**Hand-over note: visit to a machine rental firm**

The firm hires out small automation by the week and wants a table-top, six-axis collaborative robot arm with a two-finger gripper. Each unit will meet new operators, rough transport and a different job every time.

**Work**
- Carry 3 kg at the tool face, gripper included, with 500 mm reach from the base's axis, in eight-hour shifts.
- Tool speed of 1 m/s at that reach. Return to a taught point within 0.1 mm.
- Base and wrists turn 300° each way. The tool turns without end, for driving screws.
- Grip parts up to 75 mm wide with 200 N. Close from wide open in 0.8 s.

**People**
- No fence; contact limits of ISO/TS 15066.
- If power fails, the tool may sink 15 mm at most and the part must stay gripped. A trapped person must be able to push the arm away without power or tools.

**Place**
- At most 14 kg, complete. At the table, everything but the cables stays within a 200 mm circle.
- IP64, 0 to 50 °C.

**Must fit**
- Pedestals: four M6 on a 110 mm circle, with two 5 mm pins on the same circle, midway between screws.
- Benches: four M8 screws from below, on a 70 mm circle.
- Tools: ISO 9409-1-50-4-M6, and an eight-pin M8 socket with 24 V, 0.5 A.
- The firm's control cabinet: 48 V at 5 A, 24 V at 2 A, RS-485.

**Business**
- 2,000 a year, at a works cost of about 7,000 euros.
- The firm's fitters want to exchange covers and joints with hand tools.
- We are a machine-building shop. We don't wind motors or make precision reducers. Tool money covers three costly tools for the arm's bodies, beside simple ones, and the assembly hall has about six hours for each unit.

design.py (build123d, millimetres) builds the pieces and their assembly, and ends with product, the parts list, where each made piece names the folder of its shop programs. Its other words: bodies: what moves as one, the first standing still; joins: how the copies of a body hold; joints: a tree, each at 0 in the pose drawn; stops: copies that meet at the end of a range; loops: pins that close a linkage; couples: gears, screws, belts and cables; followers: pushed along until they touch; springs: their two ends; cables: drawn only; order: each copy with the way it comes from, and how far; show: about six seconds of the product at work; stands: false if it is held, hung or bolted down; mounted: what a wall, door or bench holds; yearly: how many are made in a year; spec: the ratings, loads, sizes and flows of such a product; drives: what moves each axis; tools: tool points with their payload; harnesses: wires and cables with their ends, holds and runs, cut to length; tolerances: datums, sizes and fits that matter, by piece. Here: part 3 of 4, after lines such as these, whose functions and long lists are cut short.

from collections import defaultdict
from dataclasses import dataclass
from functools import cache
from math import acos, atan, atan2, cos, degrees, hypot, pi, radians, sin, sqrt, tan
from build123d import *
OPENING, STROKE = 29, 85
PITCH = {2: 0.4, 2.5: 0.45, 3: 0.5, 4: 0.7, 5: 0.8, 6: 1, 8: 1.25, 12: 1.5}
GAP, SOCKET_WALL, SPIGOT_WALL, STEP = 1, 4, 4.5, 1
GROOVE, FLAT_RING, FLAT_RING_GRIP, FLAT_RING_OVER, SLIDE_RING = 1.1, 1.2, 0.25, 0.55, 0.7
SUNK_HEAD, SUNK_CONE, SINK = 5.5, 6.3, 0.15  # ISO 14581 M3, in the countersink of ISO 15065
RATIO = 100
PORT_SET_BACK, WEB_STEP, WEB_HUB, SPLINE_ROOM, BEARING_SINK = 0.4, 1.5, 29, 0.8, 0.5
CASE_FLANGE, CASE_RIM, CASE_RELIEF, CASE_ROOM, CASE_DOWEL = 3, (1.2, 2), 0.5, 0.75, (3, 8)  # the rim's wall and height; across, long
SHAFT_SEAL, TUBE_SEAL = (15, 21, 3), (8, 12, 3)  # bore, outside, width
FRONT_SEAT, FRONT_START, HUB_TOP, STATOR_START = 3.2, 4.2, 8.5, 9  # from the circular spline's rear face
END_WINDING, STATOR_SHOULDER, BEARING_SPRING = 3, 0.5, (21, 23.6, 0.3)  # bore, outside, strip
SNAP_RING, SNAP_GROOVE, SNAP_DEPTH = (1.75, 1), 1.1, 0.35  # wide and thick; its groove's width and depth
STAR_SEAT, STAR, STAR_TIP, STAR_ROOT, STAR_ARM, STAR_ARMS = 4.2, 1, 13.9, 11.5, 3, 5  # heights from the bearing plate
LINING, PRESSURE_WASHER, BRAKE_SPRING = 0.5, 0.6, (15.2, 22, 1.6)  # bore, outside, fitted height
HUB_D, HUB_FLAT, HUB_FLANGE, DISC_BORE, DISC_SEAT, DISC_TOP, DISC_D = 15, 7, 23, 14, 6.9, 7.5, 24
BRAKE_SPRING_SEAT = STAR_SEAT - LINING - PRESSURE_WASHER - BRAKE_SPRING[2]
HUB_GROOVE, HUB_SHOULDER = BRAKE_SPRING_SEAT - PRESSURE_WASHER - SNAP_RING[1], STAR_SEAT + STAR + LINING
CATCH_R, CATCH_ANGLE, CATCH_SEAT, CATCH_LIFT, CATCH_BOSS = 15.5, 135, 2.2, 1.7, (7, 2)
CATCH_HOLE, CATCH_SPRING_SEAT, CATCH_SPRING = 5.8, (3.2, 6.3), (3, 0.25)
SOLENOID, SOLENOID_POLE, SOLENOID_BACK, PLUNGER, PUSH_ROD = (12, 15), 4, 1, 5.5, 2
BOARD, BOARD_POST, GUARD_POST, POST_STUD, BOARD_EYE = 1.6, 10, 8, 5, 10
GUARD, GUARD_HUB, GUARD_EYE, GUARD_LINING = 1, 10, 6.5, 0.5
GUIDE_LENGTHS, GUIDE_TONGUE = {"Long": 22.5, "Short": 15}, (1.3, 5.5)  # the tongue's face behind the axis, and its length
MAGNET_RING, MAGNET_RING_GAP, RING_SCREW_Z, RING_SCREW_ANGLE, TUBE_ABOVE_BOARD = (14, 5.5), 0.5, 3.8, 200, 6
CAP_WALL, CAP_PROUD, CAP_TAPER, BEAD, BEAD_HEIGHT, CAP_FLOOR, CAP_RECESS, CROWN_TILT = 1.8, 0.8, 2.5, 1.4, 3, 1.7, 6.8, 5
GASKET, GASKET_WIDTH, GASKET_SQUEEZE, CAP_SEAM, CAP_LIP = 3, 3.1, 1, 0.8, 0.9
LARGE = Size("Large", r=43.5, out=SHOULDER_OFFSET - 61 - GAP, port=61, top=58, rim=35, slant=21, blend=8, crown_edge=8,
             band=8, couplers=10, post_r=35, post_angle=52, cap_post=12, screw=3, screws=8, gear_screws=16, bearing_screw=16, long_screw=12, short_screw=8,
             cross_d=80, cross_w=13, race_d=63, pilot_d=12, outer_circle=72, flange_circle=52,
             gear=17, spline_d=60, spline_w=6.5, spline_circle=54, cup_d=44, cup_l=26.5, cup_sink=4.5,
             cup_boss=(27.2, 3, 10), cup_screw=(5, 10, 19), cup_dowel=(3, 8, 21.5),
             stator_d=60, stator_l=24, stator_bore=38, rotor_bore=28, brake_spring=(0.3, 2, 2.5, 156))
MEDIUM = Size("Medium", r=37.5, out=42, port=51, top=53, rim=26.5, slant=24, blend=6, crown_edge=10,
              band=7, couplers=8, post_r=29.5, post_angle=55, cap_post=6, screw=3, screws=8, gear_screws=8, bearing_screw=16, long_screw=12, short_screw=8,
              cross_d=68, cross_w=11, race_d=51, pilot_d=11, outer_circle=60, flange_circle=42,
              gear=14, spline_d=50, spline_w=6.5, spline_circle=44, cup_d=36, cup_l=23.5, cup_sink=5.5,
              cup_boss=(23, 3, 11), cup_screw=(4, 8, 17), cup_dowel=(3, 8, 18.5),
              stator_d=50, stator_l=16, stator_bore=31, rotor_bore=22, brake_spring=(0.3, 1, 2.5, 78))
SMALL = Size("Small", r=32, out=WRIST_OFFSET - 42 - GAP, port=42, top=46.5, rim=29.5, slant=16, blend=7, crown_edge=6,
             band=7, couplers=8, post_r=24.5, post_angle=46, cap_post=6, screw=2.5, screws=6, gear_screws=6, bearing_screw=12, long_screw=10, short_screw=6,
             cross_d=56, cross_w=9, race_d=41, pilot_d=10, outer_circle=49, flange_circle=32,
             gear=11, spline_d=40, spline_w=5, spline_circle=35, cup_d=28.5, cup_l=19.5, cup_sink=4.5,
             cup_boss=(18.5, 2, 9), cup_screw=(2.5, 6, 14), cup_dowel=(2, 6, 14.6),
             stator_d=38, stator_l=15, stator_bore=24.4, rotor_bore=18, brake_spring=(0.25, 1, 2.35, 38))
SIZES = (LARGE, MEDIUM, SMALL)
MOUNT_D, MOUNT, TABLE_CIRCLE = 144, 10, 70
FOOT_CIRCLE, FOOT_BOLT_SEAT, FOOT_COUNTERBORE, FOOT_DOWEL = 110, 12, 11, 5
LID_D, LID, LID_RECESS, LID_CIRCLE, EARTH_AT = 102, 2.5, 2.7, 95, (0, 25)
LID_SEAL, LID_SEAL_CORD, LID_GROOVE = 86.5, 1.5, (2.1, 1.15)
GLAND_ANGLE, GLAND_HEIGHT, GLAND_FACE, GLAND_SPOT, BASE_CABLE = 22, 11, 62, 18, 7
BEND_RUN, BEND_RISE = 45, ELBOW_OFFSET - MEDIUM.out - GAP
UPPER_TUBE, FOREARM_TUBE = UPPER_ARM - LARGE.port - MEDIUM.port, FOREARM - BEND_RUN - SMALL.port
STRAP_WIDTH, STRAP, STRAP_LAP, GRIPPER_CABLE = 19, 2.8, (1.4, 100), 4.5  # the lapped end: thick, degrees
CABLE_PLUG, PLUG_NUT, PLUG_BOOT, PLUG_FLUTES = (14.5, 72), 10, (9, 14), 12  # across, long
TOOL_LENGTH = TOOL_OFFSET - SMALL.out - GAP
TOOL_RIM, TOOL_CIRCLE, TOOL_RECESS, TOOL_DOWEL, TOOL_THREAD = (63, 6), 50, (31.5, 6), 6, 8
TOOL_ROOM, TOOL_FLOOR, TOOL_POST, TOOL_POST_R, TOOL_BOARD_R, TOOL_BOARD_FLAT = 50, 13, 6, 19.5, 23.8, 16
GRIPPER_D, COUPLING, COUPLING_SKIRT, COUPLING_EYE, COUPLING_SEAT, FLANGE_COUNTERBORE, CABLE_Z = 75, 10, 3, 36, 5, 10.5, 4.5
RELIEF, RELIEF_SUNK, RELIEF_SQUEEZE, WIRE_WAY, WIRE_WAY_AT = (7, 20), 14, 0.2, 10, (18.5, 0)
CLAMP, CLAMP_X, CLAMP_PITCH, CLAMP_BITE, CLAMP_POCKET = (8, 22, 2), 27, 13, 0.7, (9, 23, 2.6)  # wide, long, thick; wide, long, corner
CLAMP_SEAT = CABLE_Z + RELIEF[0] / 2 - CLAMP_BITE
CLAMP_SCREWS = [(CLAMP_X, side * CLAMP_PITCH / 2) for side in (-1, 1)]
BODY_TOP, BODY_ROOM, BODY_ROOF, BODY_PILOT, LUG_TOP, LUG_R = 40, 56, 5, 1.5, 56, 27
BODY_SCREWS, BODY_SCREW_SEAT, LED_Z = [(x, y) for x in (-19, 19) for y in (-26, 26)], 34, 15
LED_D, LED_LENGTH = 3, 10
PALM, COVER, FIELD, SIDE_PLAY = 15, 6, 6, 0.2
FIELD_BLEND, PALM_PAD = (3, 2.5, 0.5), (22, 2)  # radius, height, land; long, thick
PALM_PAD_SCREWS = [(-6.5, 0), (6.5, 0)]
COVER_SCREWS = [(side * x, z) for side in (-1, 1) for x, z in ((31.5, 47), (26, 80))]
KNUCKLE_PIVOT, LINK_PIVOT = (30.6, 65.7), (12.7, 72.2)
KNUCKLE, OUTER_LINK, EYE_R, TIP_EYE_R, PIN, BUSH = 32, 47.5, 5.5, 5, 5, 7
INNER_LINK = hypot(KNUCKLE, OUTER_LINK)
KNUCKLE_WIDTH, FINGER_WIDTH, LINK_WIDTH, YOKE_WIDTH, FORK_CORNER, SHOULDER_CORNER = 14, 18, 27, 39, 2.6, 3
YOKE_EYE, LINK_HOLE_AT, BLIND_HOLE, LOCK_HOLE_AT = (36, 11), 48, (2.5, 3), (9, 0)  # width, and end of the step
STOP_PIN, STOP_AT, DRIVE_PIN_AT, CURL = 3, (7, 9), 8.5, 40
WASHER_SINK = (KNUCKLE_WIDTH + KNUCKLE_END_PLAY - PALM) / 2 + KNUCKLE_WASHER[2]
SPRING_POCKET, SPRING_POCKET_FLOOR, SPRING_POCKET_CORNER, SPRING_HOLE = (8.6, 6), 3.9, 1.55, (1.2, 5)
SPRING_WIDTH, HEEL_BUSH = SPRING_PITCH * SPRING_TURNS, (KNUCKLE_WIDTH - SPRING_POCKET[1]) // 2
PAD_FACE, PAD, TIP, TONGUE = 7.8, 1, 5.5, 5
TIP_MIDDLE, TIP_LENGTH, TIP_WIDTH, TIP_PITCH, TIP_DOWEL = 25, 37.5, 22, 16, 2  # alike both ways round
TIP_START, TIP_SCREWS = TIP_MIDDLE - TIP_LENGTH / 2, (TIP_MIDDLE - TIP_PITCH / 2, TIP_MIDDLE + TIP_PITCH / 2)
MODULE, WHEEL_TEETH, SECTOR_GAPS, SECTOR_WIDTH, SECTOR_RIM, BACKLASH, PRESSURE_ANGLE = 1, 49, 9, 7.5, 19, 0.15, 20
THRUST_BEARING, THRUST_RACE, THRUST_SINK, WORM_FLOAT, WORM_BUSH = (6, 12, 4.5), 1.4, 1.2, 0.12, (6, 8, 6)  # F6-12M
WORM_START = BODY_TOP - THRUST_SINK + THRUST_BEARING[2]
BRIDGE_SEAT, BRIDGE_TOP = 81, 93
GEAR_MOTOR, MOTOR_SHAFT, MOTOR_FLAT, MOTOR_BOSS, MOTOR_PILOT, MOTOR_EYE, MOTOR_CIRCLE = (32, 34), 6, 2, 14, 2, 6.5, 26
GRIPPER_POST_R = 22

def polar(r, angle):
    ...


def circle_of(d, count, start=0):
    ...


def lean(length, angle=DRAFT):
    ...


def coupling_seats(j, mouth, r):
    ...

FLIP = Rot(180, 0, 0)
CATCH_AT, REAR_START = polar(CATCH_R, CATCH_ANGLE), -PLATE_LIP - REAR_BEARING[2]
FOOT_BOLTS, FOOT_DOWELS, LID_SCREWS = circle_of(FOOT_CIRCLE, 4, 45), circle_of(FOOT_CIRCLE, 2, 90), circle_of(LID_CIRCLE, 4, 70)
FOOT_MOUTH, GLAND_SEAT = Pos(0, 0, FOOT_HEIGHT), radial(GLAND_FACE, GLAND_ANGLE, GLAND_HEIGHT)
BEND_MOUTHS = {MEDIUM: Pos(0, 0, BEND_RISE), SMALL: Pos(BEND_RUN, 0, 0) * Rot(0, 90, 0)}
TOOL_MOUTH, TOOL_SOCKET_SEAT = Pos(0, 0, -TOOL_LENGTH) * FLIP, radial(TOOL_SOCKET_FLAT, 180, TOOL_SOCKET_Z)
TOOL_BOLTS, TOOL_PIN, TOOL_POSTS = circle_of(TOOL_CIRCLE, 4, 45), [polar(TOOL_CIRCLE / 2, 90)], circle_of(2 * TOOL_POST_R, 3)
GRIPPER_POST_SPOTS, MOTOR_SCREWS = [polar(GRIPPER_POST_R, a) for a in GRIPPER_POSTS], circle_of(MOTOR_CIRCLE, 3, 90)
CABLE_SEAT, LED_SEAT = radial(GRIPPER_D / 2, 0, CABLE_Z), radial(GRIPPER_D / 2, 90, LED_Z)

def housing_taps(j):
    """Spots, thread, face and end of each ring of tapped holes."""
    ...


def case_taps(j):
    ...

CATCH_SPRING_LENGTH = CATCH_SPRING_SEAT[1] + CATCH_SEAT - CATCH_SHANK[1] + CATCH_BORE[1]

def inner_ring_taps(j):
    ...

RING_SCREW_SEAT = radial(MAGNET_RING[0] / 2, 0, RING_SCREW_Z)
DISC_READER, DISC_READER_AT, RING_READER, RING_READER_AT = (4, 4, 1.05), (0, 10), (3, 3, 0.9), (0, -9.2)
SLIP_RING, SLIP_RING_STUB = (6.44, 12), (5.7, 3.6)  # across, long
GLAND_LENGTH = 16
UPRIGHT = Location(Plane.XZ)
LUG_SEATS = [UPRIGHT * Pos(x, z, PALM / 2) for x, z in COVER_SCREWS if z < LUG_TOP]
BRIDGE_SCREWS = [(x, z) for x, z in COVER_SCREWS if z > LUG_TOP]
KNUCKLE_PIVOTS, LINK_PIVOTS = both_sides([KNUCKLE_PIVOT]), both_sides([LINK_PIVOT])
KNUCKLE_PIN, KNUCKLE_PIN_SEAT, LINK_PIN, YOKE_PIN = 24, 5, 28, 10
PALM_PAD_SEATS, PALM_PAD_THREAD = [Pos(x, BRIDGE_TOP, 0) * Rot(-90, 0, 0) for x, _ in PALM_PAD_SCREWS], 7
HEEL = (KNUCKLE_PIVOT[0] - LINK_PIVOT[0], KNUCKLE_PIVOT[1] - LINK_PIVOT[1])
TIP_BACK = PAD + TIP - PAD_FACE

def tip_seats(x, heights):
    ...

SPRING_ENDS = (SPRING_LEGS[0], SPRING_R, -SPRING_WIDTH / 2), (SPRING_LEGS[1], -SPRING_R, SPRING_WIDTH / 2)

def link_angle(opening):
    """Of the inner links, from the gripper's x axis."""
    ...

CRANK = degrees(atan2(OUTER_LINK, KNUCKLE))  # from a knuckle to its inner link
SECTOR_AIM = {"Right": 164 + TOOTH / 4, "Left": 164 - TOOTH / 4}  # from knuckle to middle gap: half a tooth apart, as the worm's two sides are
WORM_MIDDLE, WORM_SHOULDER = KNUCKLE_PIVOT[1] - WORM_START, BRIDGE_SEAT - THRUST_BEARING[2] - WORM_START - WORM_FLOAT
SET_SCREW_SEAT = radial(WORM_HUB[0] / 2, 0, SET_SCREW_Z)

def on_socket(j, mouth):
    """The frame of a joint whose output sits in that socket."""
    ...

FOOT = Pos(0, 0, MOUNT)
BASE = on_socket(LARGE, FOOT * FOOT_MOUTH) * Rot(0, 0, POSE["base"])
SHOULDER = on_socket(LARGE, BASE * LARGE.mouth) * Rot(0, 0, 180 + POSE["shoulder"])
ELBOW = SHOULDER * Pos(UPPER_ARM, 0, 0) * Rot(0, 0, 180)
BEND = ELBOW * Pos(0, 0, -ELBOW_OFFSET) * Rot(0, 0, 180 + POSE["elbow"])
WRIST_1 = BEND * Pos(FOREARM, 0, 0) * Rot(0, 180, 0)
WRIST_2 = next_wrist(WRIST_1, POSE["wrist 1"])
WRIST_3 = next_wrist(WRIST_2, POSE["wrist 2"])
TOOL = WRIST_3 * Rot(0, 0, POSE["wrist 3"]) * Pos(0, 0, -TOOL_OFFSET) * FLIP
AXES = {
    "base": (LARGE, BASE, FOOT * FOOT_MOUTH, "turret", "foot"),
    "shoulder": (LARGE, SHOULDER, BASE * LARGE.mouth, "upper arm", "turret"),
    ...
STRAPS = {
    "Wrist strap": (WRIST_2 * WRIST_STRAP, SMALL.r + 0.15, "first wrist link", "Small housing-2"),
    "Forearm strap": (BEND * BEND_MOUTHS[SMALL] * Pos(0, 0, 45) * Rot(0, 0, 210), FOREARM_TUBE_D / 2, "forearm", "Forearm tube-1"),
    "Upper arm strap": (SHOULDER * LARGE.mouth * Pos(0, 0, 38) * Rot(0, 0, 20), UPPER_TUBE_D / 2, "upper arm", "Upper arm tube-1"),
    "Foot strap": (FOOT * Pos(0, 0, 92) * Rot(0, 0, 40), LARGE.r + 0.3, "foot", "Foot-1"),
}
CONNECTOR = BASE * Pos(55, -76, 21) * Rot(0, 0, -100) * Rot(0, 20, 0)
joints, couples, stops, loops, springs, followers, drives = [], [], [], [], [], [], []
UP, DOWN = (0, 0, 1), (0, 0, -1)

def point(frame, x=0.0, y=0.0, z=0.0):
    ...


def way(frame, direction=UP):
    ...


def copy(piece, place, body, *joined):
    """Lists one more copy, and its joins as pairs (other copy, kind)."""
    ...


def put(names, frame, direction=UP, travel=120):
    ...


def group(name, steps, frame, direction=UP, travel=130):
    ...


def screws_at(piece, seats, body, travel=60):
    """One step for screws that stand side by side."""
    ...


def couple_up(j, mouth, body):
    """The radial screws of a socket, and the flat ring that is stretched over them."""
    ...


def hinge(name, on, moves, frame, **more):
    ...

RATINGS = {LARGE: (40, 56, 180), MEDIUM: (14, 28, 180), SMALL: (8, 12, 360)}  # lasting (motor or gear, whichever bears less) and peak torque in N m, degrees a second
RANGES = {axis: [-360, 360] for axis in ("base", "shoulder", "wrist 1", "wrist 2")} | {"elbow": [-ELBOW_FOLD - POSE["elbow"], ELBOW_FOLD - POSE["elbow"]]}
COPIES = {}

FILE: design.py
def joint_unit(axis):
    """One servo joint, built aside."""
    j, frame, mouth, fixed, driven = AXES[axis]
    output, spinning, slipping, catch, size = on_socket(j, mouth), f"{axis} rotor", f"{axis} brake star", f"{axis} catch", j.name
    gear, plate, board = (frame * Pos(0, 0, z) for z in (j.z_gear, j.z_plate, j.z_board))
    bearing_screw, long_screw, short_screw = (f"Screw M{j.screw}x{length}, thread lock" for length in (j.bearing_screw, j.long_screw, j.short_screw))
    release = f"{axis} plunger"

    def ring_of(base, spots, z):
        return [base * Pos(x, y, z) * FLIP for x, y in spots]

    def posts(length, z):
        return screws_at(f"Post {length}", [frame * Pos(x, y, z) for x, y in j.posts], fixed)

    # rotor: every press fit is made on the bench, on inner rings and with the shaft backed
    shell, shaft = copy(f"{size} housing", frame, fixed), copy(f"{size} motor shaft", gear, spinning)
    winding = copy(f"{size} motor stator", gear * Pos(0, 0, STATOR_START), fixed, (shell, "glue"))
    magnets = copy(f"{size} motor rotor", gear * Pos(0, 0, STATOR_START + END_WINDING), spinning, (shaft, "glue"))
    front, rear, carrier = gear * Pos(0, 0, FRONT_START), plate * Pos(0, 0, REAR_START), copy(f"{size} bearing plate", plate, fixed)
    cartridge = [{"put": [shaft]}, put(magnets, frame),
                 put([copy("Front bearing inner ring", front, spinning, (shaft, "press")), copy("Front bearing outer ring", front, fixed)], frame, DOWN)]
    cartridge += group(f"{axis} bearing plate", [
        {"put": [carrier]}, put([copy("Rear bearing inner ring", rear, spinning, (shaft, "press")), copy("Rear bearing outer ring", rear, fixed)], frame, DOWN),
        put(copy("Bearing snap ring", rear * Pos(0, 0, -SNAP_RING[1]), fixed, (carrier, "snap")), frame, DOWN)], frame)
    # clutch of the brake: the star slips at about 89, 45 and 22 N m at the output of a large, medium and small joint
    hub, star = copy("Brake hub", plate, spinning, (shaft, "press")), copy("Brake star", plate * Pos(0, 0, STAR_SEAT) * Rot(0, 0, CATCH_ANGLE + 180 / STAR_ARMS), slipping)  # the catch lies midway between two arms
    linings = [copy("Brake friction washer", plate * Pos(0, 0, z), spinning) for z in (STAR_SEAT + STAR, STAR_SEAT - LINING)]
    washers = [copy("Brake pressure washer", plate * Pos(0, 0, BRAKE_SPRING_SEAT + z), spinning) for z in (BRAKE_SPRING[2], -PRESSURE_WASHER)]
    clutch = (linings[0], star, linings[1], washers[0], copy(f"{size} brake wave spring", plate * Pos(0, 0, BRAKE_SPRING_SEAT), spinning), washers[1],
              copy("Brake snap ring", plate * Pos(0, 0, HUB_GROOVE), spinning, (hub, "snap")))
    cartridge += [*group(f"{axis} clutch", [{"put": [hub]}, *(put(name, frame, DOWN, 20) for name in clutch)], frame),
                  put(copy("Motor encoder disc", plate * Pos(0, 0, DISC_SEAT), spinning, (hub, "glue")), frame)]
    # motor: the front bearing slides into its seat, onto the spring that preloads both bearings
    steps = [{"put": [shell]}, put(copy("Shaft seal", gear, fixed, (shell, "press")), frame, DOWN), put(winding, frame),
             put(copy("Bearing wave spring", gear * Pos(0, 0, FRONT_SEAT), fixed), frame), *group(f"{axis} rotor", cartridge, frame), posts(BOARD_POST, j.z_plate)]
    cam = copy(f"{size} wave generator", gear, spinning, (shaft, "glue"))  # the flat carries the torque
    tube_seal = copy("Tube seal", gear * Pos(0, 0, -j.spline_w - TUBE_SEAL[2]), spinning, (cam, "press"))
    steps += [put(cam, frame, DOWN), put(tube_seal, frame, DOWN)]
    boss, thick, (dowel_d, dowel_l, _) = output * Pos(0, 0, j.z_boss), j.cup_boss[1], j.cup_dowel
    cup, inner = copy(f"{size} flexspline", boss, driven), copy(f"{size} output bearing inner ring", output * Pos(0, 0, j.z_flange), driven)
    case = copy(f"{size} gear case", frame * Pos(0, 0, j.z_cup), fixed)
    toothed = [{"put": [case]}, put(copy("Pin {}x{}".format(*CASE_DOWEL), frame * Pos(*j.case_dowel, j.z_case - CASE_DOWEL[1]), fixed, (case, "press")), frame, DOWN),
               put(copy(f"{size} circular spline", gear, fixed), frame), screws_at(long_screw, [gear * Pos(x, y) for x, y in j.spline_screws], fixed)]
    # Gear: on the bench, and in full view, the circular spline is lowered over the teeth of the cup, which is still round. The housing then
    # comes down over this stack. Its bore centres case and bearing; the wave generator enters last, turned slowly by the brake's hub.
    # An even drag round that hub, two peaks a turn, proves the mesh centred.
    steps += group(f"{axis} gear", [
        {"put": [inner, copy(f"{size} output bearing outer ring", frame * Pos(0, 0, j.z_flange), fixed)]},
        put([copy(f"Pin {dowel_d}x{dowel_l}", boss * Pos(x, y, thick - 0.2 - dowel_l), driven, (inner, "press")) for x, y in j.cup_dowels], frame), put(cup, frame),
        screws_at("Screw M{}x{}, thread lock".format(*j.cup_screw), [boss * Pos(x, y, thick) for x, y in j.cup_screws], driven),
        *group(f"{axis} gear case", toothed, frame)], frame, DOWN)
    steps += [screws_at(bearing_screw, ring_of(frame, j.ring_screws, j.z_cup - j.ring_grip), fixed)]
    flange = copy(f"{size} output flange", output * Pos(0, 0, j.z_flange), driven)
    tube_start = frame * Pos(0, 0, j.z_flange - j.flange_floor)
    tube = copy(f"{size} wire tube", tube_start * Rot(0, 0, RING_SCREW_ANGLE), driven, (flange, "press"))
    steps += group(f"{axis} output flange", [{"put": [flange]}, put(tube, frame)], frame, DOWN)
    steps += [screws_at(short_screw, ring_of(output, j.flange_screws, j.z_flange - j.flange_floor), driven)]
    # catch of the brake, drawn released
    pin_seat, solenoid_seat = plate * Pos(*CATCH_AT, CATCH_SEAT), board * Pos(*CATCH_AT, BOARD)
    spring_seat = plate * Pos(*CATCH_AT, -CATCH_SPRING_SEAT[1])
    spring, pin = copy("Catch spring", spring_seat, fixed), copy("Brake catch pin", pin_seat, catch)
    steps += [put(spring, frame), put(pin, frame)]
    # board, encoders and guard
    pcb = copy(f"{size} drive board", board, fixed)
    solenoid, plunger = copy("Brake solenoid", solenoid_seat, fixed, (pcb, "solder")), copy("Solenoid plunger", solenoid_seat, release)
    steps += group(f"{axis} board", [
        {"put": [pcb]}, put(copy("Motor encoder reader", board * Pos(*DISC_READER_AT) * FLIP, fixed, (pcb, "solder")), frame, DOWN),
        put(copy("Output encoder reader", board * Pos(*RING_READER_AT, BOARD), fixed, (pcb, "solder")), frame), put([solenoid, plunger], frame)], frame)
    guard = copy(f"{size} guard plate", frame * Pos(0, 0, j.z_guard), fixed)
    at_ring = board * Pos(0, 0, BOARD + MAGNET_RING_GAP) * Rot(0, 0, RING_SCREW_ANGLE)  # it only tells which turn the motor is in; the disc gives the fine angle
    steps += [posts(GUARD_POST, j.z_board + BOARD), put(copy("Output encoder ring", at_ring, driven), frame),
              screws_at("Set screw M2x3, thread lock", [at_ring * RING_SCREW_SEAT], driven, 4)]
    grommet = copy("Guard grommet" if axis == "wrist 3" else "Sleeve grommet", frame * Pos(0, 0, j.z_guard), fixed, (guard, "snap"))
    COPIES[axis] = {"board": pcb, "stator": winding, "guard": guard, "grommet": grommet}
    if axis == "wrist 3":
        tube_end = board * Pos(0, 0, BOARD + TUBE_ABOVE_BOARD)
        steps += [put([copy("Slip ring capsule", tube_end, driven, (tube, "glue")), copy("Slip ring stub", tube_end, fixed, (grommet, "press"))], frame)]
    else:
        COPIES[axis]["guide"] = copy(f"{j.guide} wire guide", output * Pos(0, 0, j.z_flange - j.flange_floor), driven, (tube, "press"))
        steps += [put(COPIES[axis]["guide"], frame, DOWN)]
    steps += [put(guard, frame), posts(j.cap_post, j.z_guard + GUARD), put(grommet, frame)]

    carried = axis in ("base", "shoulder")  # these two stand on their outputs, and the housing turns
    hinge(axis, *((driven, fixed) if carried else (fixed, driven)), frame * Pos(0, 0, j.z_flange + j.cross_w / 2),
          **({"range": RANGES[axis]} if axis in RANGES else {}))
    hinge(spinning, fixed, spinning, gear * Pos(0, 0, STATOR_START + j.stator_l / 2))
    hinge(slipping, spinning, slipping, plate * Pos(0, 0, STAR_SEAT + STAR / 2), holds_by=[linings[1], star])  # it slips only when the catch stops it
    couples.append({"follows": spinning, "drive": axis, "ratio": RATIO if carried else -RATIO, "between": [cam, cup], "unit": True})
    rated, peak, speed = RATINGS[j]
    drives.append({"joint": axis, "by": [winding, magnets], "rated": rated, "peak": peak, "speed": speed, "brake": True})
    for name, seat in ((release, solenoid_seat * Pos(0, 0, SOLENOID[1] / 2)), (catch, plate * Pos(*CATCH_AT))):
        joints.append({"name": name, "type": "slide", "on": fixed, "moves": name, "at": point(seat), "axis": way(frame), "range": [0, CATCH_LIFT]})
    stops.extend({"joint": release, "at": end, "between": [plunger, solenoid]} for end in (0, CATCH_LIFT))
    followers.append({"joint": catch, "between": [pin, plunger], "toward": 1})
    springs.append({"copy": spring, "from": [fixed, point(spring_seat)], "to": [catch, point(spring_seat, z=CATCH_SPRING_LENGTH)]})
    return {"group": f"{axis} joint", "steps": steps}


def slide_ring_on(axis):
    j, _, mouth, _, driven = AXES[axis]
    return put(copy(f"{j.name} slide ring", mouth * Pos(0, 0, GAP - SLIDE_RING), driven), mouth, UP if axis in ("base", "shoulder") else DOWN, 20)


def cap_on(axis):
    j, frame, _, body, _ = AXES[axis]
    return [put(copy(f"{j.name} cap gasket", frame * j.rim_plane.location * Pos(lean(GASKET / 2, j.slant), 0), body), frame, travel=40), put(copy(f"{j.name} cap", frame, body), frame, travel=40),
            screws_at("Cap sealing washer", [frame * Pos(x, y, j.z_cap_seat) for x, y in j.posts], body, 12),
            screws_at("Cap screw", [frame * Pos(x, y, j.z_cap_seat - CAP_FLOOR) for x, y in j.posts], body, 14)]


def foot_steps():
    mount = copy("Mounting plate", Location(), "foot")
    foot, lid_place = copy("Foot", FOOT, "foot"), FOOT * Pos(0, 0, LID_RECESS - LID)
    lid = copy("Foot lid", lid_place, "foot")
    earthed = [{"put": [lid]}, put(copy("Earth stud", lid_place * Pos(*EARTH_AT), "foot", (lid, "press")), FOOT, DOWN),
               put(copy("Earth nut", lid_place * Pos(*EARTH_AT, LID + 0.8), "foot"), FOOT)]
    closed = [{"put": [foot]}, screws_at("Cable gland", [FOOT * GLAND_SEAT], "foot"),
              put(copy("Lid seal", FOOT * Pos(0, 0, LID_RECESS + LID_GROOVE[1] / 2), "foot"), FOOT, DOWN), *group("foot lid", earthed, FOOT, DOWN),
              screws_at("Coupling screw, thread lock", [lid_place * Pos(x, y, SINK) * FLIP for x, y in LID_SCREWS], "foot")]
    return [{"put": [mount]}, put([copy("Pin 5x12", FOOT * Pos(x, y, -7), "foot", (mount, "press")) for x, y in FOOT_DOWELS], FOOT),
            *group("foot", closed, FOOT), screws_at("Foot bolt", [FOOT * Pos(x, y, FOOT_BOLT_SEAT) for x, y in FOOT_BOLTS], "foot", 90)]


def tool_flange_steps():
    board = TOOL * Pos(0, 0, -TOOL_FLOOR - TOOL_POST) * FLIP
    return group("tool flange", [
        {"put": [copy("Tool flange", TOOL, "tool")]}, screws_at("Tool socket", [TOOL * TOOL_SOCKET_SEAT], "tool"),
        screws_at(f"Post {TOOL_POST}", [board * Pos(x, y, -TOOL_POST) for x, y in TOOL_POSTS], "tool"), put(copy("Tool board", board, "tool"), board),
        screws_at("Board screw", [board * Pos(x, y, BOARD) for x, y in TOOL_POSTS], "tool")], TOOL, travel=40)

def finger_steps(hand, plane):
    """A finger's four links. Its knuckle with the outer link, and its inner link, are the long sides of a parallelogram."""
    side, angle = hand.lower(), link_angle(OPENING)
    knuckle, outer, inner, tip = (f"{side} {part}" for part in ("knuckle", "outer link", "inner link", "finger"))
    at_knuckle = plane * Pos(*KNUCKLE_PIVOT) * Rot(0, 0, angle - CRANK)
    at_outer = at_knuckle * Pos(KNUCKLE, 0) * Rot(0, 0, 90)
    at_inner = plane * Pos(*LINK_PIVOT) * Rot(0, 0, angle)
    at_tip = at_inner * Pos(INNER_LINK, 0) * Rot(0, 0, -angle)
    at_heel = at_tip * Pos(*HEEL)

    def pressed(piece, length, place, body, *into):
        return put(copy(f"{piece}x{length}", place * Pos(0, 0, -length / 2), body, *((other, "press") for other in into)), plane, travel=40)

    lever, wheel = copy("Knuckle", at_knuckle, knuckle), copy(f"{hand} worm sector", at_knuckle * Rot(0, 0, SECTOR_AIM[hand]), knuckle)
    link, yoke, finger = copy("Outer link", at_outer, outer), copy("Inner link", at_inner, inner), copy("Finger", at_tip, tip)
    spring = copy("Finger return spring", at_outer, outer)
    fingertip = copy("Fingertip", at_tip, tip)
    stop_pin = pressed(f"Pin {STOP_PIN}", LINK_WIDTH + 1, at_outer * Pos(*STOP_AT), outer, link)
    driven = [{"put": [lever]}, put(wheel, at_knuckle, (-1, 0, 0), 40), pressed("Bush 5", KNUCKLE_WIDTH, at_knuckle, knuckle, lever, wheel),
              pressed(f"Pin {STOP_PIN}", KNUCKLE_WIDTH, at_knuckle * Pos(DRIVE_PIN_AT, 0), knuckle, lever),
              *(put(copy(f"Bush 5x{HEEL_BUSH}", face * Pos(0, 0, SPRING_POCKET[1] / 2), knuckle, (lever, "press")), face) for face in (at_outer, at_outer * FLIP)),
              put(spring, at_outer, (1, 0, 0), 30), *group(outer, [{"put": [link]}, stop_pin], at_outer, (1, 0, 0), 30),
              pressed(f"Pin {PIN}", LINK_PIN, at_outer, outer, link)]
    padded = [{"put": [fingertip]}, put(copy("Pin 2x10", at_tip * tip_seats(TIP_BACK - TIP, [TIP_MIDDLE])[0], tip, (fingertip, "press")), at_tip, (1, 0, 0)),
              put(copy("Finger pad", at_tip, tip, (fingertip, "glue")), at_tip, (-1, 0, 0)), put(finger, at_tip, (1, 0, 0)),
              screws_at("Gripper screw, thread lock", [at_tip * seat for seat in tip_seats(TIP_BACK + TONGUE - SINK, TIP_SCREWS)], tip),
              pressed("Bush 5", FINGER_WIDTH, at_tip, tip, finger), pressed("Bush 5", FINGER_WIDTH, at_heel, tip, finger)]
    before_cover = [{"group": knuckle, "steps": driven}, {"put": [f"@{knuckle}"], "path": [way(plane, (4, 0, 0)), way(plane, (0, 50, 0))]}]
    after_cover = [put(yoke, at_inner, (1, 0, 0), 60),
                   *(put(copy("Pull dowel", face * Pos(0, 0, YOKE_EYE[0] / 2 + 0.5 - YOKE_PIN), inner, (yoke, "press")), face, travel=20) for face in (at_inner, at_inner * FLIP)),
                   *group(tip, padded, TOOL, travel=30), put(copy("Release pin", at_heel * Pos(0, 0, LINK_WIDTH / 2), outer, (link, "snap")), plane, travel=50),
                   pressed(f"Pin {PIN}", LINK_PIN, at_tip, inner, yoke)]
    travel = [round(link_angle(opening) - angle, 1) for opening in (STROKE, 0.1)]
    hinge(knuckle, "tool", knuckle, at_knuckle, **({"range": travel} if hand == "Right" else {}))
    hinge(outer, knuckle, outer, at_outer, range=[-CURL, 0])  # gives way as the finger wraps round a part, which ends its travel
    hinge(inner, "tool", inner, at_inner)
    hinge(tip, inner, tip, at_tip)
    loops.append({"between": [outer, tip], "at": point(at_heel), "axis": way(plane)})
    followers.append({"joint": outer, "between": [stop_pin["put"][0], lever], "toward": 1})
    springs.append({"copy": spring, "from": [knuckle, point(at_outer, *SPRING_ENDS[1])], "to": [outer, point(at_outer, *SPRING_ENDS[0])]})
    return before_cover, after_cover


def thrust_bearing(place):
    return put([copy("Thrust bearing housing washer", place, "tool"), copy("Thrust bearing shaft washer", place, "worm")], TOOL)


def gripper_steps():
    planes = {"Right": TOOL * UPRIGHT, "Left": TOOL * Rot(0, 0, 180) * UPRIGHT}
    roof = TOOL * Pos(0, 0, BODY_TOP - BODY_ROOF)
    board = roof * Pos(0, 0, -TOOL_POST) * FLIP
    worm_turn = Rot(0, 0, 180 + (link_angle(OPENING) - CRANK + SECTOR_AIM["Right"] - 180) * WHEEL_TEETH)
    at_worm = TOOL * Pos(0, 0, WORM_START) * worm_turn
    coupling, body = copy("Gripper coupling", TOOL, "tool"), copy("Gripper body", TOOL, "tool")
    motor = [copy("Gripper gear motor", roof, "tool"), copy("Gripper gear motor shaft", roof * worm_turn, "worm")]
    worm, bridge = copy("Worm", at_worm, "worm"), copy("Palm bridge", planes["Right"], "tool")
    steps = [{"put": [body]},
             screws_at(f"Post {TOOL_POST}", [roof * Pos(x, y) * FLIP for x, y in GRIPPER_POST_SPOTS], "tool"), put(copy("Gripper board", board, "tool"), board),
             screws_at("Board screw", [board * Pos(x, -y, BOARD) for x, y in GRIPPER_POST_SPOTS], "tool"),
             # the motor goes nose first through the board's eye, which its leads would not pass
             put(motor, TOOL, DOWN), screws_at("Coupling screw, thread lock", [TOOL * Pos(x, y, BODY_TOP - SINK) for x, y in MOTOR_SCREWS], "tool"),
             put(copy("Status LED", TOOL * LED_SEAT, "tool", (body, "glue")), TOOL * LED_SEAT),
             # the worm is seated on the lower bearing before its set screw is tightened; the motor's shaft floats, and takes no thrust
             thrust_bearing(TOOL * Pos(0, 0, BODY_TOP - THRUST_SINK)), put(worm, TOOL),
             screws_at("Set screw M4x5, thread lock", [at_worm * SET_SCREW_SEAT], "worm", 10), thrust_bearing(TOOL * Pos(0, 0, BRIDGE_SEAT - WORM_FLOAT) * FLIP)]
    covers = [copy("Palm cover", plane * Pos(0, 0, PALM / 2), "tool") for plane in planes.values()]

    def cover_on(hand, cover):
        plane = planes[hand]
        bushes = [copy(f"Bush 5x{COVER}", plane * Pos(x, z, PALM / 2), "tool", (cover, "press")) for x, z in LINK_PIVOTS]
        pivots = [copy(f"Pin {PIN}x{KNUCKLE_PIN}", plane * Pos(x, z, -KNUCKLE_PIN / 2), "tool", (cover, "press")) for x, z in KNUCKLE_PIVOTS if hand == "Right"]
        washers = [copy("Knuckle thrust washer", plane * Pos(x, z, PALM / 2 + WASHER_SINK) * FLIP, "tool") for x, z in KNUCKLE_PIVOTS]
        # grease keeps the washers in their recesses until the cover is on
        return group(f"{hand.lower()} palm cover", [{"put": [cover]}, put(bushes + pivots, plane, DOWN), put(washers, plane, DOWN)], plane)

    def cover_screws(hand):
        return screws_at("Gripper screw, thread lock", [planes[hand] * Pos(x, z, PALM / 2 + COVER - SINK) for x, z in COVER_SCREWS], "tool")

    right, left = (finger_steps(hand, plane) for hand, plane in planes.items())
    arch = [{"put": [bridge]}, put(copy("Worm bush", TOOL * Pos(0, 0, BRIDGE_SEAT + 0.2), "tool", (bridge, "press")), TOOL, DOWN),
            put(copy("Palm pad", TOOL * Pos(0, 0, BRIDGE_TOP), "tool"), TOOL),
            screws_at("Coupling screw, thread lock", [TOOL * Pos(x, y, BRIDGE_TOP + PALM_PAD[1] - SINK) for x, y in PALM_PAD_SCREWS], "tool")]
    steps += [*right[0], *left[0], *group("palm bridge", arch, TOOL), *cover_on("Right", covers[0]), cover_screws("Right"),
              *cover_on("Left", covers[1]), cover_screws("Left"), *right[1], *left[1]]
    hinge("worm", "tool", "worm", at_worm * Pos(0, 0, WORM_MIDDLE))
    couples.extend([{"follows": "worm", "drive": "right knuckle", "ratio": WHEEL_TEETH, "between": [worm, "Right worm sector-1"]},
                    {"follows": "left knuckle", "drive": "worm", "ratio": 1 / WHEEL_TEETH, "between": ["Left worm sector-1", worm]}])
    # The mesh is greased with open-gear grease. It locks itself and passes 43%, so these torques ask 0.62 and 1.3 N m of the gear motor.
    drives.append({"joint": "right knuckle", "by": motor, "rated": 13, "peak": 27, "speed": 75})  # the sum of both knuckles
    fitted = [{"put": [coupling]}, put(copy("Pin 6x12", TOOL * Pos(*TOOL_PIN[0], -5), "tool", (coupling, "press")), TOOL, DOWN),
              put(copy("Cable grommet", TOOL * CABLE_SEAT * Pos(0, 0, -RELIEF_SUNK), "tool", (coupling, "press")), TOOL * CABLE_SEAT),
              put(copy("Cable clamp", TOOL * Pos(CLAMP_X, 0, CLAMP_SEAT), "tool"), TOOL),
              screws_at("Coupling screw, thread lock", [TOOL * Pos(x, y, CLAMP_SEAT + CLAMP[2] - SINK) for x, y in CLAMP_SCREWS], "tool")]
    return [*group("coupling", fitted, TOOL), screws_at("Flange screw", [TOOL * Pos(x, y, COUPLING_SEAT) for x, y in TOOL_BOLTS], "tool"),
            *group("gripper", steps, TOOL), screws_at("Body screw", [TOOL * Pos(x, y, BODY_SCREW_SEAT) for x, y in BODY_SCREWS], "tool", 40)]


order = [*foot_steps(), slide_ring_on("base"), joint_unit("base"), put("@base joint", BASE), *couple_up(LARGE, AXES["base"][2], "foot"),
         slide_ring_on("shoulder"), joint_unit("shoulder"), put("@shoulder joint", SHOULDER), *couple_up(LARGE, BASE * LARGE.mouth, "turret"),
         put(copy("Upper arm tube", SHOULDER * LARGE.mouth, "upper arm"), SHOULDER * LARGE.mouth), *couple_up(LARGE, SHOULDER * LARGE.mouth, "upper arm"),
         joint_unit("elbow"), put("@elbow joint", ELBOW * MEDIUM.mouth, DOWN), *couple_up(MEDIUM, ELBOW * MEDIUM.mouth, "upper arm"),
         slide_ring_on("elbow"), put(copy("Elbow bend", BEND, "forearm"), BEND, DOWN), *couple_up(MEDIUM, AXES["elbow"][2], "forearm"),
         put(copy("Forearm tube", BEND * BEND_MOUTHS[SMALL], "forearm"), BEND * BEND_MOUTHS[SMALL], travel=40), *couple_up(SMALL, BEND * BEND_MOUTHS[SMALL], "forearm")]
wrist_steps = [*joint_unit("wrist 1")["steps"], slide_ring_on("wrist 1")]
for axis in ("wrist 2", "wrist 3"):
    port = AXES[axis][1] * SMALL.mouth
    wrist_steps += [joint_unit(axis), put(f"@{axis} joint", port, DOWN, 40), *couple_up(SMALL, port, AXES[axis][3]), slide_ring_on(axis)]
wrist_steps += [*tool_flange_steps(), *couple_up(SMALL, AXES["wrist 3"][2], "tool"), *cap_on("wrist 2"), *cap_on("wrist 3")]
order += [*group("wrist", wrist_steps, WRIST_1 * SMALL.mouth, DOWN, 160), *couple_up(SMALL, WRIST_1 * SMALL.mouth, "forearm"),
          *(step for axis in ("base", "shoulder", "elbow", "wrist 1") for step in cap_on(axis)), *gripper_steps()]
order += [put(copy("Cable connector", CONNECTOR, "connector"), BASE, (0, -1, 0), 60)]
hinge("connector", "turret", "connector", CONNECTOR * Rot(0, 90, 0), slack=True)
order += [{"put": [copy(name, place, body, (limb, "tie"))], "in_place": "wound"} for name, (place, _, body, limb) in STRAPS.items()]


# ---- Wiring
# The control cabinet is left out. It holds the mains fuse, current-limited supplies, the braking resistor and the stop button, which cuts the 48 V.
# 48 V, limited to 5 A lasting by the cabinet: through the screened base cable, and on from drive board to drive board with the RS-485 pair.
#   Every wire and plug of this chain bears the 5 A. A 0.75 A fuse on the board of wrist 3 feeds the slip ring and the tool board.
# 12 V, 0.3 A (gate drivers) and 3.3 V, 0.3 A (processors, encoders): from two step-down converters on each drive board.
# 24 V, 2 A, from the cabinet: through the screened outer cable to the gripper board, which makes its own 3.3 V. Both screens are earthed in the cabinet.
# Each joint's motor hangs on J5 of its own board; its brake solenoid (on 48 V) and both encoder readers are soldered to that board.
# The gripper's motor (5 A at 235 N) hangs on J2 of the gripper board, its Hall sensors on J4 and its LED on J3.
# Plug housings do not pass the hollow shafts: each wire set is made and tested with one end finished, and the other's housings go on after threading.
# Through a joint the wires run loose and single, tied on the axis at the sleeve grommet and at the wire guide; those of the base hang on down to the foot's floor.
#   A full turn twists them by 2000 degrees a metre in the base, 2900 in the shoulder and 3800 in wrists 1 and 2, which therefore have two AWG26 for each pole.
harnesses = []
MOTOR_LEADS = {LARGE: ("AWG20", 5), MEDIUM: ("AWG22", 2.5), SMALL: ("AWG24", 1.5)}
TAILS = {LARGE: (32, 45, 60), MEDIUM: (25, 27, 50), SMALL: (21, 24, 50)}  # from a tie to the power and the bus plug; of the motor's leads
NECK_TAILS, TWIST_SLACK = {LARGE: (42, 55), MEDIUM: (36, 38), SMALL: (29, 32)}, 0.3  # from the sleeve grommet to the power and the bus plug
LINES = (("+48V", "red"), ("GND", "black"), ("RS485_A", "white"), ("RS485_B", "grey"))
PHASES = (("U", "blue"), ("V", "yellow"), ("W", "green"))


def harness(name, after, ends, runs, wires, holds=None, **more):
    harnesses.append({"name": name, "after": after, "ends": ends, "holds": holds or {}, "runs": runs, "wires": wires, **more})


def lead(piece, frame, at, out, row, pitch):
    return {"on": piece, "by": "lead", "at": point(frame, *at), "out": way(frame, out), "row": way(frame, row), "pitch": pitch}


def board_side(axis, side, through_shaft):
    """The two plugs on one side of a drive board, their tie, and the way from there out of the joint."""
    (j, frame, *_), parts, hand = AXES[axis], COPIES[axis], -1 if through_shaft else 1
    ends = {f"{side} {kind}": {"board": parts["board"], "ref": f"J{n + through_shaft}", "fitted_in_place": side == "near"} for kind, n in (("power", 1), ("bus", 3))}
    if through_shaft and axis != "wrist 3":
        tie, tails = {"tie": parts["grommet"], "at": point(frame, z=j.z_neck), "along": way(frame)}, NECK_TAILS[j]
    else:
        tie, tails = {"tie": parts["guard"], "at": point(frame, 0, hand * GUARD_HUB, j.z_guard + GUARD + 3), "along": way(frame, (0, 1, 0) if through_shaft else (0.8, -0.6, 0))}, TAILS[j]
    runs = [[end, length, point(frame, x, hand * (j.plug_y - 3), j.top - CAP_WALL - 3.5), side] for end, length, x in zip(ends, tails, (4 if through_shaft else 0, -3))]
    beside = j.board_flat + 3
    onward = [(0, 0, j.z_guard - 3), (0, 0, 0), (0, 0, -j.out - 4)] if through_shaft else [
        (beside - 8, 9, j.z_guard + 5), (beside, 8, j.z_guard - 2), (beside, 6, j.z_board), (beside + 1, 3, 8), (j.port - 6, 0, 0)]
    return ends, {side: tie}, runs, [point(frame, *at) for at in onward]


def supply_wires(power, bus, amps, first, second):
    return [[net, a, b, f"{power if k < 2 else bus} PTFE flex {colour}", amps if k < 2 else 0.05] for k, ((net, colour), a, b) in enumerate(zip(LINES, first, second))]


def plug_pins(side):
    return [f"{side} {kind}.{pin}" for kind in ("power", "bus") for pin in (1, 2)]


def wire_set(name, after, first, second, gauge, amps, length, between=(), pairs=1):
    """Power for all that lies behind, and the bus, between two drive boards. Along a joint's axis the wires lie loose and single; elsewhere they are twisted."""
    (axis, through_shaft), start = first, "near"
    (ends, holds, runs, out), (far_ends, far_holds, far_runs, back) = board_side(axis, "near", through_shaft), board_side(second, "far", False)
    if through_shaft:  # threaded and tied while the joint is on the bench; the far end is fed into the next joint as the two come together
        j, _, mouth, *_ = AXES[axis]
        for late in (*far_ends.values(), *far_holds.values()):
            late["after"] = after
        holds["guide"] = {"tie": COPIES[axis]["guide"], "at": point(on_socket(j, mouth), -1, 0, j.z_guide_tie), "along": way(mouth)}
        runs.append(["near", round(j.z_neck - j.z_guide_tie + TWIST_SLACK, 1), "guide"])
        start, after, out, back = "guide", COPIES[axis]["grommet"], [], back if between else back[:-1]
    wires = supply_wires(gauge, "AWG26", amps / pairs, plug_pins("near"), plug_pins("far"))
    if pairs == 2:
        wires += supply_wires(gauge, "AWG26", amps / pairs, *([f"{side} power.{pin}" for pin in (3, 4)] for side in ("near", "far")))
    harness(name, after, ends | far_ends, [*runs, {"via": [start, length, *out, *between, *back[::-1], "far"], "cover": "twisted"}, *far_runs], wires, holds | far_holds)


for axis, (j, frame, *_) in AXES.items():
    x, z, beside = j.stator_d / 2 - 1.7, j.z_gear + STATOR_START + j.stator_l - 1.5, j.board_flat + 3
    harness(f"{axis} motor leads", COPIES[axis]["stator"],
            {"motor": lead(COPIES[axis]["stator"], frame, (x, 0, z), (1, 0, 0), (0, 1, 0), 1.5),
             "board": {"board": COPIES[axis]["board"], "ref": "J5", "after": COPIES[axis]["guard"]}},
            [["motor", TAILS[j][2], point(frame, beside, -1, j.z_plate), point(frame, beside, -3, j.z_guard + 2), "board"]],
            [[net, f"motor.{n}", f"board.{n}", f"{MOTOR_LEADS[j][0]} PTFE {colour}", MOTOR_LEADS[j][1]] for n, (net, colour) in enumerate(PHASES, 1)])

GLAND, EARTH, DROP = FOOT * GLAND_SEAT, FOOT * Pos(*EARTH_AT, LID_RECESS), MOUNT + GLAND_HEIGHT - BASE_CABLE / 2
ends, holds, runs, out = board_side("base", "near", True)
for late in (*ends.values(), *holds.values()):
    late["after"] = "@base joint"
harness("base cable", "Cable gland-1",
        ends | {"cabinet": {"by": "open", "at": point(GLAND, DROP, -22, 44), "out": way(GLAND, (-0.6, 0.8, 0))},
                "jacket": {"by": "strip", "at": point(GLAND, z=-26), "along": way(GLAND, DOWN)},
                "earth": {"on": "Earth stud-1", "by": "ring M4", "at": point(EARTH), "out": [0, -1, 0], "row": UP}},
        [["cabinet", 53, "gland", 34, "jacket"], ["jacket", 85, point(FOOT, 0, -20, 12), "earth"],
         ["jacket", 225, point(FOOT, 8, 3, GLAND_HEIGHT - 1), point(FOOT, z=GLAND_HEIGHT + 8), *out[::-1], "near"], *runs],
        supply_wires("0.75 mm2", "0.14 mm2", 5, [f"jacket.{n}" for n in range(1, 5)], plug_pins("near")) + [["PE", "jacket.5", "earth.1", "0.75 mm2 PTFE flex green-yellow"]],
        holds | {"gland": {"by": "Cable gland-1", "at": point(GLAND, z=GLAND_LENGTH / 2), "along": way(GLAND)}},
        cables=[{"kind": "5x0.75 screened hybrid cable, PTFE cores, twisted bus pair, grey", "d": BASE_CABLE, "from": "cabinet", "to": "jacket",
                 "cores": [[net, str(n), str(n), colour + " 0.14 mm2" * (n in (3, 4)), 5 * (n < 3)] for n, (net, colour) in enumerate((*LINES, ("PE", "green-yellow")), 1)]}])
wire_set("shoulder wires", "@shoulder joint", ("shoulder", True), "base", "AWG22", 5, 88)
wire_set("upper arm wires", "@elbow joint", ("shoulder", False), "elbow", "AWG22", 5, 300)
wire_set("forearm wires", "@wrist", ("elbow", True), "wrist 1", "AWG22", 5, 275, [point(BEND, 10, 0, 11), point(BEND, BEND_RUN, 0, 0)])
wire_set("wrist 1 wires", "@wrist 2 joint", ("wrist 1", True), "wrist 2", "AWG26", 3.5, 70, pairs=2)
wire_set("wrist 2 wires", "@wrist 3 joint", ("wrist 2", True), "wrist 3", "AWG26", 2, 70, pairs=2)

RING = WRIST_3 * Pos(0, 0, SMALL.z_board + BOARD + TUBE_ABOVE_BOARD)
ends, holds, runs, _ = board_side("wrist 3", "near", True)
ends["near power"]["ref"], runs[0] = "J6", ["near power", 26, point(WRIST_3, -9, -16, SMALL.top - CAP_WALL - 4), "near"]
harness("slip ring, fixed leads", COPIES["wrist 3"]["guard"], ends | {"ring": lead("Slip ring stub-1", RING, (0, 0, SLIP_RING_STUB[1]), UP, (1, 0, 0), 1)},
        [*runs, ["near", 13, "ring"]], [["TOOL_48V>" * (n == 1) + net, pin, f"ring.{n}", f"AWG26 PTFE {colour}", 0.5] for n, ((net, colour), pin) in enumerate(zip(LINES, plug_pins("near")), 1)], holds)
harness("slip ring, turning leads", "@wrist 3 joint",
        {"ring": lead("Slip ring capsule-1", RING, (0, 0, -SLIP_RING[1]), DOWN, (1, 0, 0), 1), "board": {"board": "Tool board-1", "ref": "J1", "fitted_in_place": True}},
        [["ring", 150, point(TOOL, 0, 0, -TOOL_LENGTH), *(point(TOOL, *polar(13, angle), -31) for angle in (90, 180, 270)), "board"]],
        [[net, f"ring.{n}", f"board.{n}", f"AWG26 PTFE {colour}", 0.5] for n, (net, colour) in enumerate(LINES, 1)])
TOOL_LINES = zip("AI0 AI1 DI1 DI0 +24V DO1 DO0 GND".split(), "white brown green yellow grey pink blue red".split())
harness("tool socket leads", "Tool board-1",
        {"socket": lead("Tool socket-1", TOOL * TOOL_SOCKET_SEAT, (0, 0, -5), DOWN, (0, 1, 0), 0.8), "board": {"board": "Tool board-1", "ref": "J2", "fitted_in_place": True}},
        [["socket", 26, point(TOOL, -18, 0, -26), "board"]], [[net, f"socket.{n}", f"board.{n}", f"AWG28 PTFE {colour}", 0.6] for n, (net, colour) in enumerate(TOOL_LINES, 1)])

HALL_LINES = (("+3V3", "red"), ("GND", "black"), ("HALL_U", "white"), ("HALL_V", "grey"), ("HALL_W", "brown"))
for name, lines, gauge, amps, pitch, socket, angle, beside in (("motor", PHASES, "AWG24", 2.5, 1.2, "J2", -75, -58), ("Hall sensor", HALL_LINES, "AWG28", 0.02, 0.8, "J4", -95, -105)):
    harness(f"gripper {name} leads", "Gripper gear motor-1",
            {"motor": lead("Gripper gear motor-1", TOOL * Rot(0, 0, angle), (GEAR_MOTOR[0] / 2, 0, 14.5), (1, 0, 0), (0, 1, 0), pitch), "board": {"board": "Gripper board-1", "ref": socket}},
            [["motor", 24, point(TOOL, *polar(GRIPPER_POST_R, beside), 14), "board"]],
            [[net, f"motor.{n}", f"board.{n}", f"{gauge} PTFE {colour}", amps] for n, (net, colour) in enumerate(lines, 1)])
harness("LED leads", "Status LED-1",
        {"LED": lead("Status LED-1", TOOL * LED_SEAT, (0, 0, -LED_LENGTH), DOWN, (0, 1, 0), 1.3), "board": {"board": "Gripper board-1", "ref": "J3", "fitted_in_place": True}},
        [["LED", 23, "board"]], [["LED_A", "LED.1", "board.1", "AWG28 PTFE blue", 0.01], ["LED_K", "LED.2", "board.2", "AWG28 PTFE black", 0.01]])
GRIPPER_LINES, GROMMET = (("+24V", "red"), *LINES[1:]), TOOL * CABLE_SEAT
CLAMP_DEPTH, JACKET_END = GRIPPER_D / 2 - CLAMP_X, 4
harness("gripper cable", "Cable grommet-1",
        {"board": {"board": "Gripper board-1", "ref": "J1", "fitted_in_place": True}, "outside": {"by": "open", "at": point(GROMMET, z=8), "out": way(GROMMET, DOWN), "body": "tool"},
         "jacket": {"by": "strip", "at": point(GROMMET, z=-CLAMP_DEPTH - JACKET_END), "along": way(GROMMET, DOWN), "body": "tool"}},
        [{"via": ["board", 83, *(point(TOOL, *polar(19, angle), 14) for angle in range(170, 0, -35)), point(TOOL, 19, 0, 9), "jacket"], "cover": "sleeve"},
         ["jacket", JACKET_END, "clamp", CLAMP_DEPTH + 8, "outside"]],
        [[net, f"jacket.{n}", f"board.{n}", f"AWG24 PTFE {colour}", 2 * (n < 3)] for n, (net, colour) in enumerate(GRIPPER_LINES, 1)],
        {"clamp": {"by": "Cable grommet-1", "at": point(GROMMET, z=-CLAMP_DEPTH), "along": way(GROMMET)}},
        cables=[{"kind": "4x0.2 screened robot cable, PTFE cores, twisted pairs, black", "d": GRIPPER_CABLE, "from": "outside", "to": "jacket",
                 "cores": [[net, str(n), str(n), colour, 2 * (n < 3)] for n, (net, colour) in enumerate(GRIPPER_LINES, 1)]}])


def passes(body, frame, at, heading):
    return [body, point(frame, *at), way(frame, Vector(heading).normalized())]


def under(name, forward):
    place, r, body, _ = STRAPS[name]
    return [passes(body, place, (r + GRIPPER_CABLE / 2, 0, edge * forward * STRAP_WIDTH / 2), (0, 0, forward)) for edge in (-1, 1)]


# The gripper's cable does not end at "outside": it is strapped along the arm, with a service loop between each two straps. This stretch is drawn only
# The arm's joints have their full turns. While this cable is strapped on, the controller's safety limits are set to these, in degrees from the pose as drawn:
#   loop       cable   most that is needed   limits
#   wrist      259     238                   wrist 2 -120 to 120, wrist 3 -150 to 180
#   forearm    340     309                   wrist 1 -80 to 240
#   elbow      269     252                   elbow -56 to 135; the arm is straight at 106, and then needs 232
#   shoulder   329     283                   base -120 to 90, shoulder -46 to 134, which is level on both sides
WRIST_LOOP = [passes("tool", GROMMET, (0, 0, 6), UP), passes("tool", TOOL, (58, -22, 16), (-0.1, -1, 0.8)), passes("tool", TOOL, (52, -54, 52), (-0.2, -0.7, 1)),
              passes("tool", TOOL, (32, -68, 72), (-1, -0.2, 0)), passes("tool", TOOL, (14, -61, 50), (0, 0.5, -1)), passes("second wrist link", TOOL, (24, -36, -12), (0, 0.25, -1))]
FOREARM_LOOP = [passes("first wrist link", WRIST_2, (*polar(37, 130), 27), UP), passes("first wrist link", WRIST_2, (-22, -8, 60), (0.2, -1, 0)),
                passes("first wrist link", WRIST_2, (8, -62, 30), (0.7, -0.5, -0.8))]
ELBOW_LOOP = [passes("forearm", BEND, (14, -39, 16), (-1, -0.1, -0.1)), passes("upper arm", ELBOW, (34, -53, -45), (0.4, -0.4, 0.8)), passes("upper arm", ELBOW, (68, -54, -19), (0.9, 0.3, 0.1))]
SHOULDER_LOOP = [passes("upper arm", STRAPS["Upper arm strap"][0], (47, 9, -37), (0.3, 0.4, -0.9)), passes("connector", CONNECTOR, (-CABLE_PLUG[1] / 2, 0, 0), (1, 0, 0))]
cables = [{"d": GRIPPER_CABLE, "finish": "black rubber",
           "through": [*WRIST_LOOP, *under("Wrist strap", 1), *FOREARM_LOOP, *under("Forearm strap", -1), *ELBOW_LOOP, *under("Upper arm strap", -1), *SHOULDER_LOOP]}]
cables += [{"d": GRIPPER_CABLE, "finish": "dark grey rubber", "through": [
    passes("connector", CONNECTOR, (CABLE_PLUG[1] / 2, 0, 0), (1, 0, 0)), passes("turret", BASE, (10, -121, -12), (-0.8, 0.7, -0.35)), passes("foot", FOOT, (*polar(62, 33), 124), (-0.8, -0.1, -0.6)), *under("Foot strap", -1),
    passes("foot", FOOT, (*polar(64, 40), 35), (0.3, 0.25, -1)), passes("foot", FOOT, (*polar(82, 36), -MOUNT), DOWN)]}]


# ---- What each piece is
def thread(male, d, start, end, pitch=None):
    return {"male": male, "d": d, "pitch": pitch or PITCH[d], "from": list(start), "to": list(end)}


def tapped(spots, d, z0, z1):
    return [thread(False, d, (x, y, z0), (x, y, z1)) for x, y in spots]


def tapped_at(seats, d, depth, pitch=None):
    return [thread(False, d, point(seat), point(seat, z=-depth), pitch) for seat in seats]


def spigot_threads(j, mouth):
    return tapped_at(coupling_seats(j, mouth, j.socket_r), 3, SPIGOT_WALL)


def made(name, material, finish, **more):
    pieces[name] = {"folder": name.lower().replace(" ", "_"), "material": material, "finish": finish, **more}


def bought(name, what, finish=None, material=None, grams=None, **more):
    pieces[name] = {"bought": what, **{k: v for k, v in (("finish", finish), ("material", material), ("grams", grams)) if v}, **more}


pieces = {}
WROUGHT, GREY, BLUE, BLACK = "aluminium 6061-T6", "#77797c paint", "#9fc6e6 plastic", "black anodised"
MOTORS = {LARGE: ("0.6 N m lasting, 3000 rpm", 262, 68), MEDIUM: ("0.27 N m lasting, 3000 rpm", 105, 27), SMALL: ("0.12 N m lasting, 6000 rpm", 52, 13)}
GEAR_GRAMS = {LARGE: (62, 24, 64, 242, 178), MEDIUM: (44, 16, 40, 117, 124), SMALL: (22, 9, 17, 62, 75)}
for j in SIZES:
    made(f"{j.name} housing", "aluminium A380", GREY, threads=[t for taps in housing_taps(j) for t in tapped(*taps)])
    made(f"{j.name} cap", "PP", BLUE)
    made(f"{j.name} cap gasket", "foam", "black rubber")  # closed-cell EPDM
    made(f"{j.name} flat ring", "rubber NBR", "black rubber")
    made(f"{j.name} slide ring", "PTFE", "#9a9c9e plastic")
    made(f"{j.name} output flange", "steel C45", "blackened steel", threads=spigot_threads(j, Pos(0, 0, -BEARING_SINK - GAP)))
    made(f"{j.name} gear case", WROUGHT, "aluminium", threads=tapped(*case_taps(j)))
    made(f"{j.name} wire tube", "stainless steel 304", "stainless steel")
    made(f"{j.name} motor shaft", "alloy steel 42CrMo4", "steel")
    made(f"{j.name} bearing plate", WROUGHT, "aluminium")
    made(f"{j.name} guard plate", "aluminium 5052-H32", "aluminium")
    made(f"{j.name} drive board", "FR4", "green plastic")
    rating, stator_grams, rotor_grams = MOTORS[j]
    motor_name = f"frameless three-phase servo motor {j.stator_d} x {j.stator_l}, 48 V, {rating}"
    bought(f"{j.name} motor stator", motor_name, "copper", "steel", stator_grams)
    bought(f"{j.name} motor rotor", motor_name, "blackened steel", "steel", rotor_grams)
    for part, grams in zip(("circular spline", "flexspline", "wave generator"), GEAR_GRAMS[j]):
        bought(f"{j.name} {part}", f"strain wave gear set, cup type, hollow, high-torque series, size {j.gear}, {RATIO}:1", "steel", "steel", grams)
    bearing_name = f"crossed roller bearing {j.pilot_d} x {j.cross_d} x {j.cross_w}, sealed, preloaded, recessed and drilled to order"
    bought(f"{j.name} output bearing inner ring", bearing_name, "steel", "steel", GEAR_GRAMS[j][3], threads=[t for taps in inner_ring_taps(j) for t in tapped(*taps)])
    bought(f"{j.name} output bearing outer ring", bearing_name, "steel", "steel", GEAR_GRAMS[j][4])
    strip, turns, free, newtons = j.brake_spring
    bought(f"{j.name} brake wave spring", f"wave spring washer 15.2 x 22, {turns} x {strip} thick, {free} free, {newtons} N at {BRAKE_SPRING[2]}", "steel", "spring steel",
           round(1.6 * strip * turns, 1), flexible=True)

for length in GUIDE_LENGTHS:
    made(f"{length} wire guide", "acetal (POM)", "white plastic")
made("Brake hub", "steel C45", "steel")
made("Brake pressure washer", "spring steel", "steel")
made("Brake star", "spring steel", "steel")
made("Brake catch pin", "alloy steel 42CrMo4", "steel")
made("Catch spring", "spring steel", "steel")
made("Mounting plate", WROUGHT, "aluminium", threads=tapped(FOOT_BOLTS, 6, MOUNT, 0) + tapped(circle_of(TABLE_CIRCLE, 4), 8, MOUNT, 0))
made("Foot", "aluminium A356", "aluminium", threads=tapped(LID_SCREWS, 3, LID_RECESS, LID_RECESS + 7) + tapped_at([GLAND_SEAT], 12, 17))
made("Foot lid", "galvanised steel DX51D", "zinc steel")
made("Upper arm tube", WROUGHT, "aluminium", threads=spigot_threads(LARGE, Location()) + spigot_threads(MEDIUM, Pos(0, 0, UPPER_TUBE) * FLIP))
made("Forearm tube", WROUGHT, "aluminium", threads=spigot_threads(SMALL, Location()) + spigot_threads(SMALL, Pos(0, 0, FOREARM_TUBE) * FLIP))
made("Elbow bend", "aluminium A356", GREY)
made("Tool flange", WROUGHT, "aluminium", threads=tapped(TOOL_BOLTS, 6, 0, -TOOL_THREAD) + tapped(TOOL_POSTS, 3, -TOOL_FLOOR, 6 - TOOL_FLOOR) + tapped_at([TOOL_SOCKET_SEAT], 8, 4.5, 1))
made("Tool board", "FR4", "green plastic")
made("Gripper coupling", WROUGHT, BLACK, threads=tapped(BODY_SCREWS, 4, COUPLING, COUPLING - 7) + tapped(CLAMP_SCREWS, 3, CLAMP_SEAT, 0))
made("Cable clamp", "aluminium 5052-H32", "aluminium")
made("Gripper body", WROUGHT, BLACK, threads=tapped(GRIPPER_POST_SPOTS, 3, BODY_TOP - BODY_ROOF, BODY_TOP) + tapped_at(LUG_SEATS, 3, PALM))

made("Palm bridge", WROUGHT, BLACK, threads=tapped(BRIDGE_SCREWS, 3, -PALM / 2, PALM / 2) + tapped_at(PALM_PAD_SEATS, 3, PALM_PAD_THREAD))
made("Palm pad", "aluminium 5052-H32", "aluminium")
for name in ("Palm cover", "Outer link", "Inner link", "Finger"):
    made(name, WROUGHT, BLACK)
made("Knuckle", "aluminium 7075-T6", "aluminium")
made("Fingertip", WROUGHT, "aluminium", threads=tapped_at(tip_seats(TIP_BACK, TIP_SCREWS), 3, TIP))
made("Finger pad", "rubber NBR", "dark grey rubber")
made("Finger return spring", "spring steel", "steel")
made("Worm", "alloy steel 42CrMo4", "steel", threads=tapped_at([SET_SCREW_SEAT], 4, 4.5))
for hand in SECTOR_AIM:
    made(f"{hand} worm sector", "phosphor bronze", "bronze")
made("Gripper board", "FR4", "green plastic")

for end, number in (("Front", 6802), ("Rear", 6801)):
    for side in ("inner", "outer"):
        bought(f"{end} bearing {side} ring", f"BEARING {number}")
bought("Lid seal", "ORING 85x1.5")
bought("Shaft seal", "radial lip seal 15 x 21 x 3, NBR", "black rubber", "rubber NBR", 1.3)
bought("Tube seal", "radial lip seal 8 x 12 x 3, NBR", "black rubber", "rubber NBR", 0.4)
bought("Guard grommet", "thin-wall grommet for a 6.5 mm hole in 1 mm sheet", "black rubber", "rubber", 0.1)
bought("Sleeve grommet", "sleeved grommet for a 6.5 mm hole in 1 mm sheet, 2.2 mm neck", "black rubber", "rubber", 0.1)
bought("Bearing wave spring", "wave spring washer 21 x 23.6, 0.3 thick, 2.4 free", "steel", "spring steel", 0.2, flexible=True)
bought("Bearing snap ring", "snap ring for a 21 mm bore, SB 21", "blackened steel", "spring steel", 0.8, flexible=True)
bought("Brake snap ring", "snap ring for a 15 mm shaft, SW 15", "blackened steel", "spring steel", 0.7, flexible=True)
bought("Brake friction washer", "dry friction washer 15.2 x 23 x 0.5, resin-bonded lining, friction 0.3", "dark grey plastic", "phenolic laminate", 0.2)
bought("Motor encoder disc", "reflective optical encoder disc 14 x 24 x 0.6, 800 lines and index", "chrome", "steel", 1.4)
bought("Motor encoder reader", "reflective optical encoder reader AEDR-9830, A B Z, 3.3 V, QFN 4 x 4", "black plastic", "plastic", 0.04)
bought("Output encoder ring", "diametral encoder magnet ring 14 mm on a set-screw hub with an 8 mm D bore", "blackened steel", "steel", 4, threads=tapped_at([RING_SCREW_SEAT], 2, 3))
bought("Output encoder reader", "absolute magnetic encoder reader MA730, side-shaft, SPI, 3.3 V, QFN 3 x 3", "black plastic", "plastic", 0.02)
bought("Brake solenoid", "tubular push solenoid 12 x 15, 144 ohm, 1 W lasting, 1.4 N at 1.7 mm on a 48 V pulse, with solder pins", "zinc steel", "steel", 9)
bought("Solenoid plunger", pieces["Brake solenoid"]["bought"], "steel", "steel", 1.8)
bought("Slip ring capsule", "capsule slip ring 6.5 mm, 4 circuits, 48 V 1 A", "black plastic", "plastic", 1.5)
bought("Slip ring stub", pieces["Slip ring capsule"]["bought"], "black plastic", "plastic", 0.5)
bought("Tool socket", "M8 panel socket, 8 pins, with leads", "nickel", "brass", 5, threads=[thread(True, 8, (0, 0, 0), (0, 0, -5), 1)])
bought("Cable gland", "short cable gland M12 x 1.5 for 7 mm cable", "light grey plastic", "PA6", 3, threads=[thread(True, 12, (0, 0, 0), (0, 0, -8))])
bought("Cable connector", "M12 cable plug and socket, 5 pins, moulded on", "nickel", "brass", 28)
bought("Cable grommet", "rubber cable sleeve, 20 long, for a 7 mm hole and 4.5 mm cable", "black rubber", "rubber", 0.4)
